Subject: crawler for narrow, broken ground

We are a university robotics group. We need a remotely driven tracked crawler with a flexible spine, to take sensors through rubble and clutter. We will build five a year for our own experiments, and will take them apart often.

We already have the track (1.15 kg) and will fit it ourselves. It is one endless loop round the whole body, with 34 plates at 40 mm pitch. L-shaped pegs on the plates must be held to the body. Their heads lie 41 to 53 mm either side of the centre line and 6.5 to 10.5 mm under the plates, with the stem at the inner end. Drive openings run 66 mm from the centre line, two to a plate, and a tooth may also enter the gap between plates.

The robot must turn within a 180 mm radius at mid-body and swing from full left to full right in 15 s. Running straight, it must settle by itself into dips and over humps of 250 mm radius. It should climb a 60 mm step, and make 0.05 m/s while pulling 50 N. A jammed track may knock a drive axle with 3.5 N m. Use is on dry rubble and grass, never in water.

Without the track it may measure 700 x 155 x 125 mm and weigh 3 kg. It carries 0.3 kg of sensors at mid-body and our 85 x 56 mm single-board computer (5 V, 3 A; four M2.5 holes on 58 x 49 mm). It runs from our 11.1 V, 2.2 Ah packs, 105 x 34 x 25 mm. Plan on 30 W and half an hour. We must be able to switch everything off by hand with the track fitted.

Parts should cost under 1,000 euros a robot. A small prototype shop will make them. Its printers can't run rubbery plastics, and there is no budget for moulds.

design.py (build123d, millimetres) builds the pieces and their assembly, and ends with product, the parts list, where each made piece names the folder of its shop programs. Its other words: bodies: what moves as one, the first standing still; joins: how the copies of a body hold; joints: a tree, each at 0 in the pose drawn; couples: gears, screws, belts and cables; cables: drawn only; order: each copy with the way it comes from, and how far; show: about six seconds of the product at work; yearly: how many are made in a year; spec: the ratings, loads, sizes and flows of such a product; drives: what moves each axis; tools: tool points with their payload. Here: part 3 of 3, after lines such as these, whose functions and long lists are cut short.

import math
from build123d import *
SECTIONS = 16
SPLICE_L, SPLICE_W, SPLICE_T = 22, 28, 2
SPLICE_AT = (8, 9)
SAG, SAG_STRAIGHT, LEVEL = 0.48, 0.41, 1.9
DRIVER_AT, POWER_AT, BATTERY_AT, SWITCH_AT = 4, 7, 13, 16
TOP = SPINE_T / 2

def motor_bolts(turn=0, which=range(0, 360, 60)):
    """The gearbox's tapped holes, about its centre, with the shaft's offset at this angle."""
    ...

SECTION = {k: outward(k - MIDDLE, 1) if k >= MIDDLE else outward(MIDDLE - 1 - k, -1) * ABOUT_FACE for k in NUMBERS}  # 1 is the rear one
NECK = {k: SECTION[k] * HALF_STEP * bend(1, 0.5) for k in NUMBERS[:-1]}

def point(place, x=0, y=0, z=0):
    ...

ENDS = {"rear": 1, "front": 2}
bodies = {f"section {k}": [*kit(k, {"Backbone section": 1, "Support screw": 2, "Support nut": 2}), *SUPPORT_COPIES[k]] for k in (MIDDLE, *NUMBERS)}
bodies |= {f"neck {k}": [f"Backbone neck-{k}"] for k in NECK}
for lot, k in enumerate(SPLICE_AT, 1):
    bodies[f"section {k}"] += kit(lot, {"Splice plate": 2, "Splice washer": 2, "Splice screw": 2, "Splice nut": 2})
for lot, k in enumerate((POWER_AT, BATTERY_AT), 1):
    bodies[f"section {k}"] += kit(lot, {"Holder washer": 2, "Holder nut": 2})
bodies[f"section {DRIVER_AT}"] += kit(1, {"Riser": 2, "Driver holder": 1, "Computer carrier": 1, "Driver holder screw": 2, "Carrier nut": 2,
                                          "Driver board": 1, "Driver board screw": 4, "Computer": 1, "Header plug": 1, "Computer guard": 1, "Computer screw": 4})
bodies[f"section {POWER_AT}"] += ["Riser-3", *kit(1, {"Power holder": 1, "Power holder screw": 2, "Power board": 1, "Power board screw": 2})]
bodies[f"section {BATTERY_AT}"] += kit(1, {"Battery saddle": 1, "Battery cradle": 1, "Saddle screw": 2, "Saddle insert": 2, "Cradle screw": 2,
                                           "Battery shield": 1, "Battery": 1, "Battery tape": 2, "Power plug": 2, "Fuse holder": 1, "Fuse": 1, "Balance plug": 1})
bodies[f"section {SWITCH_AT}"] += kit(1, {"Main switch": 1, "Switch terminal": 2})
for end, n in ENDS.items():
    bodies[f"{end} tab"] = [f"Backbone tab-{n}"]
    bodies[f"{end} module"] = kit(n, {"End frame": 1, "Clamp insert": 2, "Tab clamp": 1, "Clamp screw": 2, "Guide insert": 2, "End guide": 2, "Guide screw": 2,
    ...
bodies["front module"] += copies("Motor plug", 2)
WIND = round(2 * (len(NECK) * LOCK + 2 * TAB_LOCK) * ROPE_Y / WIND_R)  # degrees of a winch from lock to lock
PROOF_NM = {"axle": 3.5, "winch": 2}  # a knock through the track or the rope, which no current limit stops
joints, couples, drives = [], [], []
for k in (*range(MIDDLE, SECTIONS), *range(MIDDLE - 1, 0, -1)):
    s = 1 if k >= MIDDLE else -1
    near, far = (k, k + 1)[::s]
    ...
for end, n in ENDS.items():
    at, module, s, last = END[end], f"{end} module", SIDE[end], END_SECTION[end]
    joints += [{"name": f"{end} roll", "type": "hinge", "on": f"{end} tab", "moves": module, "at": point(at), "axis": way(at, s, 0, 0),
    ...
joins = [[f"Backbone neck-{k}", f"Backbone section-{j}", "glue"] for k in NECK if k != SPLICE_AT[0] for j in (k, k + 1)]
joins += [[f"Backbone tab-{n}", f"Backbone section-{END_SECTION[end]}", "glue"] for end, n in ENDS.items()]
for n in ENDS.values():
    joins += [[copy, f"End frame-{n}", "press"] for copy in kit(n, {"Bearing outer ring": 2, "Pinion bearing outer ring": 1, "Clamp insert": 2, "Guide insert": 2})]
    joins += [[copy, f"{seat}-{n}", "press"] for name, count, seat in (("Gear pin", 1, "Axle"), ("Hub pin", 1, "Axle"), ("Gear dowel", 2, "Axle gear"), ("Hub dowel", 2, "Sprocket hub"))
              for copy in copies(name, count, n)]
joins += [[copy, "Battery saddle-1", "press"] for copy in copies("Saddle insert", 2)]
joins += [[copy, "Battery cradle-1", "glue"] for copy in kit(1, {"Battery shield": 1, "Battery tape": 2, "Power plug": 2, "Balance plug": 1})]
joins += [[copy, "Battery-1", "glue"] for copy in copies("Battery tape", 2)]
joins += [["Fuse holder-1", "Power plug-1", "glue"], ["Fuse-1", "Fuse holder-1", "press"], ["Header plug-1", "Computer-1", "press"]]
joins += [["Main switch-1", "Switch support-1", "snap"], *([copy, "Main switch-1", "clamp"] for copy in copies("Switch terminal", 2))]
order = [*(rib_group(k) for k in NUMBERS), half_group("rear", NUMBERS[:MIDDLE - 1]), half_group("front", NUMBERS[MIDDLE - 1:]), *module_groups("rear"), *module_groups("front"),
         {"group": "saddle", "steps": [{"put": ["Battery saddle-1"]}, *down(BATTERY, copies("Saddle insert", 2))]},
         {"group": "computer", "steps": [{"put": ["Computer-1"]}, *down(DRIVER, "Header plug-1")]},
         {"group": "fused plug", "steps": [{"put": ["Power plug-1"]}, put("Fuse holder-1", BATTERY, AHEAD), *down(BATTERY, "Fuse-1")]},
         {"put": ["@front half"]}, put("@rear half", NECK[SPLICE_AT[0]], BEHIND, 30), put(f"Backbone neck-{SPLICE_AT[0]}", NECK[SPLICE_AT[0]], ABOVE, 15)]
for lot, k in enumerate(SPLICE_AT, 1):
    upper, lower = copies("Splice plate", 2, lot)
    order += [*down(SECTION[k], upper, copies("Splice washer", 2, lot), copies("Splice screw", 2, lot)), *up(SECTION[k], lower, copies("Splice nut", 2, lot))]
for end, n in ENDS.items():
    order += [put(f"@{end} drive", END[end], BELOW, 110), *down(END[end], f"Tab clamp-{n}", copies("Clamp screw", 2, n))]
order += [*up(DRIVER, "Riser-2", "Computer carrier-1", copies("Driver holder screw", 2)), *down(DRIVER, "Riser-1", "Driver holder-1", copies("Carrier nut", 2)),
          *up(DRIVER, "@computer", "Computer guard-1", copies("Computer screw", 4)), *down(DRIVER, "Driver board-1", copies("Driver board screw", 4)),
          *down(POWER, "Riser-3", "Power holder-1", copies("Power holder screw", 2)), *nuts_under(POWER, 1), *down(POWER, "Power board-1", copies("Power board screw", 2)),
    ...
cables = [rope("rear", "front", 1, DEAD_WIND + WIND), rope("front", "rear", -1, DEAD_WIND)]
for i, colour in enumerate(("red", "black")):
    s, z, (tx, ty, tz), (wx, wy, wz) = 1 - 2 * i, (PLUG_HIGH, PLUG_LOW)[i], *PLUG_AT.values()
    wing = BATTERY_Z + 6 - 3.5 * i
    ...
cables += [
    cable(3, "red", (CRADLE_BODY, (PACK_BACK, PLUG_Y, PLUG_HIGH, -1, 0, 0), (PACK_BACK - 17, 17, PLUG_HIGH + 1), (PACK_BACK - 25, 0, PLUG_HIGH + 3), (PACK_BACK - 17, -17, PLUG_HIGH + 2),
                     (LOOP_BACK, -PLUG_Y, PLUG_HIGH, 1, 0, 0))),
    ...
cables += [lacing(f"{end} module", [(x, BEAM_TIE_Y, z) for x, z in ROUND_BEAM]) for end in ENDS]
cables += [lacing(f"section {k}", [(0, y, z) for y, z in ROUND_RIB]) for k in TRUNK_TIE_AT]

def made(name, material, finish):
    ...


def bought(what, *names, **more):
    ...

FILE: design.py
RED, TEAL, SPINE_RED, ANODISED = "#d8262e plastic", "#4fb5b0 plastic", "#a82a45 plastic", "black anodised"
TRACK_UNIT = "DC gear motor 12 V 7 W, 198.5:1, 1 N m at 23 rpm, with 3.3 V Hall encoder"
STEER_UNIT = "DC gear motor 12 V 6 W, 243.8:1, 1 N m at 21 rpm, with 3.3 V Hall encoder"
FACE_THREADS = [{"male": False, "d": 3, "pitch": 0.5, "from": [x, y, 0], "to": [x, y, -6]} for x, y in motor_bolts()]
pieces = {
    **made("Backbone section", "TPU", SPINE_RED), **made("Backbone neck", "TPU", SPINE_RED), **made("Backbone tab", "TPU", SPINE_RED),
    **made("Splice plate", "ABS", "grey plastic"), **made("Side support", "ABS", "white plastic"), **made("Switch support", "ABS", "white plastic"),
    **made("Support nut", "mild steel S235", "zinc steel"),
    **made("End frame", "ABS", RED), **made("Tab clamp", "ABS", RED), **made("End guide", "ABS", RED),
    **made("Sprocket", "ABS", "black plastic"), **made("Winch drum", "aluminium 6061-T6", ANODISED), **made("Sprocket hub", "aluminium 6061-T6", ANODISED),
    **made("Axle", "alloy steel 42CrMo4", "steel"), **made("Axle gear", "aluminium 7075-T6", ANODISED), **made("Pinion", "free-cutting steel 11SMnPb30", "blackened steel"),
    **made("Riser", "ABS", RED), **made("Computer carrier", "ABS", TEAL), **made("Computer guard", "ABS", TEAL), **made("Driver holder", "ABS", "#e0489a plastic"),
    **made("Power holder", "ABS", TEAL), **made("Battery saddle", "ABS", TEAL), **made("Battery cradle", "ABS", TEAL),
    **made("Driver board", "FR4", "dark green plastic"), **made("Power board", "FR4", "dark green plastic"),
    **bought(TRACK_UNIT, "Track motor", finish="zinc steel", material="steel", grams=178, threads=FACE_THREADS),
    **bought(TRACK_UNIT, "Encoder cap", finish="black plastic", material="PA6", grams=10),
    **bought(TRACK_UNIT, "Track motor shaft", finish="steel", material="steel", grams=7),
    **bought(STEER_UNIT, "Steering motor", finish="zinc steel", material="steel", grams=183, threads=FACE_THREADS),
    **bought(STEER_UNIT, "Steering encoder", finish="black plastic", material="PA6", grams=7),
    **bought(STEER_UNIT, "Steering motor shaft", finish="steel", material="steel", grams=7),
    **bought("BEARING 686", "Bearing inner ring", "Bearing outer ring"),
    **bought("ball bearing 6700ZZ, 10 x 15 x 4", "Pinion bearing inner ring", "Pinion bearing outer ring", finish="steel", material="steel", grams=1),
    **bought("ISO4762 M3x6", "Cradle screw", finish="zinc steel"), **bought("ISO4762 M3x8", "Clamp screw", finish="zinc steel"),
    **bought("ISO4762 M3x30", "Power holder screw", finish="zinc steel"), **bought("ISO4762 M3x40", "Driver holder screw", finish="zinc steel"),
    **bought("ISO7380 M3x8", "Track motor screw", finish="zinc steel"), **bought("ISO10642 M3x25", "Saddle screw"), **bought("ISO7380 M3x6", "Sprocket screw", finish="zinc steel"),
    **bought("ISO7045 M3x10", "Support screw", "Guide screw", "Steering motor screw"), **bought("ISO7045 M3x20", "Splice screw"),
    **bought("TAPPING 2.2x6.5", "Driver board screw", "Power board screw", "Rope tail screw"), **bought("TAPPING 2.2x9.5", "Computer screw"),
    **bought("ISO4026 M4x10", "Drum set screw"), **bought("ISO4026 M3x2.5", "Pinion set screw"),
    **bought("wide steel washer 3.2 x 9 x 0.8", "Sprocket washer", finish="blackened steel", material="steel", grams=0.35),
    **bought("ISO2338 2.5x12", "Gear pin", "Hub pin"), **bought("ISO2338 4x8", "Gear dowel", "Hub dowel"),
    **bought("ISO10511 M3", "Splice nut", "Carrier nut", "Holder nut"),
    **bought("ISO7089 M3", "Holder washer"), **bought("INSERT M3x4", "Clamp insert", "Guide insert", "Saddle insert"),
    **bought("wide nylon washer 3.2 x 11 x 1", "Splice washer", finish="black plastic", material="PA6", grams=0.1),
    **bought("rope stop 6 mm, for a stopper knot in 1 mm rope", "Rope stop", finish="aluminium", material="aluminium", grams=0.3),
    # a bare hobby pack: the fuse on its plug and the power board's cut-off guard it in use, and it is charged outside the robot through its balance plug
    **bought("lithium-polymer pack 3S 11.1 V 2200 mAh", "Battery", finish="#3c3f4c plastic", material="PVC", grams=180),
    **bought("balance plug, 4 ways at 2.5 mm", "Balance plug", finish="white plastic", material="PA6", grams=0.5),
    **bought("self-adhesive polycarbonate insulator 26 x 14 x 1", "Battery shield", finish="black plastic", material="PC", grams=0.4),
    **bought("clear adhesive tape 19 mm", "Battery tape", finish="clear", material="PET", grams=0.3),
    **bought("XT60 plug and socket, 30 A", "Power plug", finish="#e8b23a plastic", material="PA6", grams=7),
    **bought("in-line holder for a low-profile mini blade fuse, 20 A", "Fuse holder", finish=RED, material="PA6", grams=2),
    **bought("low-profile mini blade fuse 7.5 A 58 V, breaks 1000 A", "Fuse", finish="#8a3b26 plastic", material="PA6", grams=0.4),
    **bought("keyed 2 x 20 header plug with side entry, 2.54 mm, 3 A a contact", "Header plug", finish="black plastic", material="PBT-GF30", grams=4),
    **bought("keyed in-line plug and socket, 6 ways at 2 mm, 2 A", "Motor plug", finish="white plastic", material="PA6", grams=1),
    **bought("snap-in rocker switch KCD1, 21 x 15, 12 V 10 A", "Main switch", finish="black plastic", material="PA6", grams=4),
    **bought("insulated push-on terminal clip 4.8 x 0.8, 15 A", "Switch terminal", finish="#e8b23a plastic", material="PA6", grams=0.7),
    **bought("single-board computer 85 x 56, 4 x 1.5 GHz, 8 GB, wireless, 5 V 3 A", "Computer", finish="#2f8a4c plastic", material="FR4", grams=46),
}


def steered(share):
    """Both winches, from 0 at the right lock to 1 at the left, and the flexures as they settle on the floor."""
    sag = (SAG_STRAIGHT - SAG) * (1 - abs(2 * share - 1))
    return {"rear winch": share * WIND, "front winch": -share * WIND, **{f"{end} roll": 2 * share * LEVEL for end in ENDS}, **{f"pitch {k}": sag for k in NECK}}


def driven(degrees):
    return {f"{end} axle": degrees for end in ENDS}


REARED = {f"pitch {k}": 6 for k in range(BATTERY_AT, SECTIONS)}

product = {
    "name": "Flexible-spine single-track crawler, track off",
    "yearly": 5,
    "pieces": pieces,
    "bodies": bodies,
    "joins": joins,
    "joints": joints,
    "couples": couples,
    "drives": drives,
    "tools": [{"on": "Splice plate-1", "at": point(SECTION[SPLICE_AT[0]], 0, 0, TOP + SPLICE_T), "payload_kg": 0.3}],
    "cables": cables,
    "order": order,
    "show": [{"move": steered(0.5) | driven(120), "seconds": 1.5}, {"move": steered(1) | driven(240), "seconds": 1.5},
             {"move": steered(0.5) | driven(360), "seconds": 1.5}, {"move": REARED | driven(450), "seconds": 1}, {"move": steered(0.5) | driven(540), "seconds": 1}],
    "spec": {"grams": 2450,
             "volts": 11.1, "watts": 30, "loads": [{"joint": f"{end} {job}", "newton_metres": nm} for end in ENDS for job, nm in PROOF_NM.items()]},
}
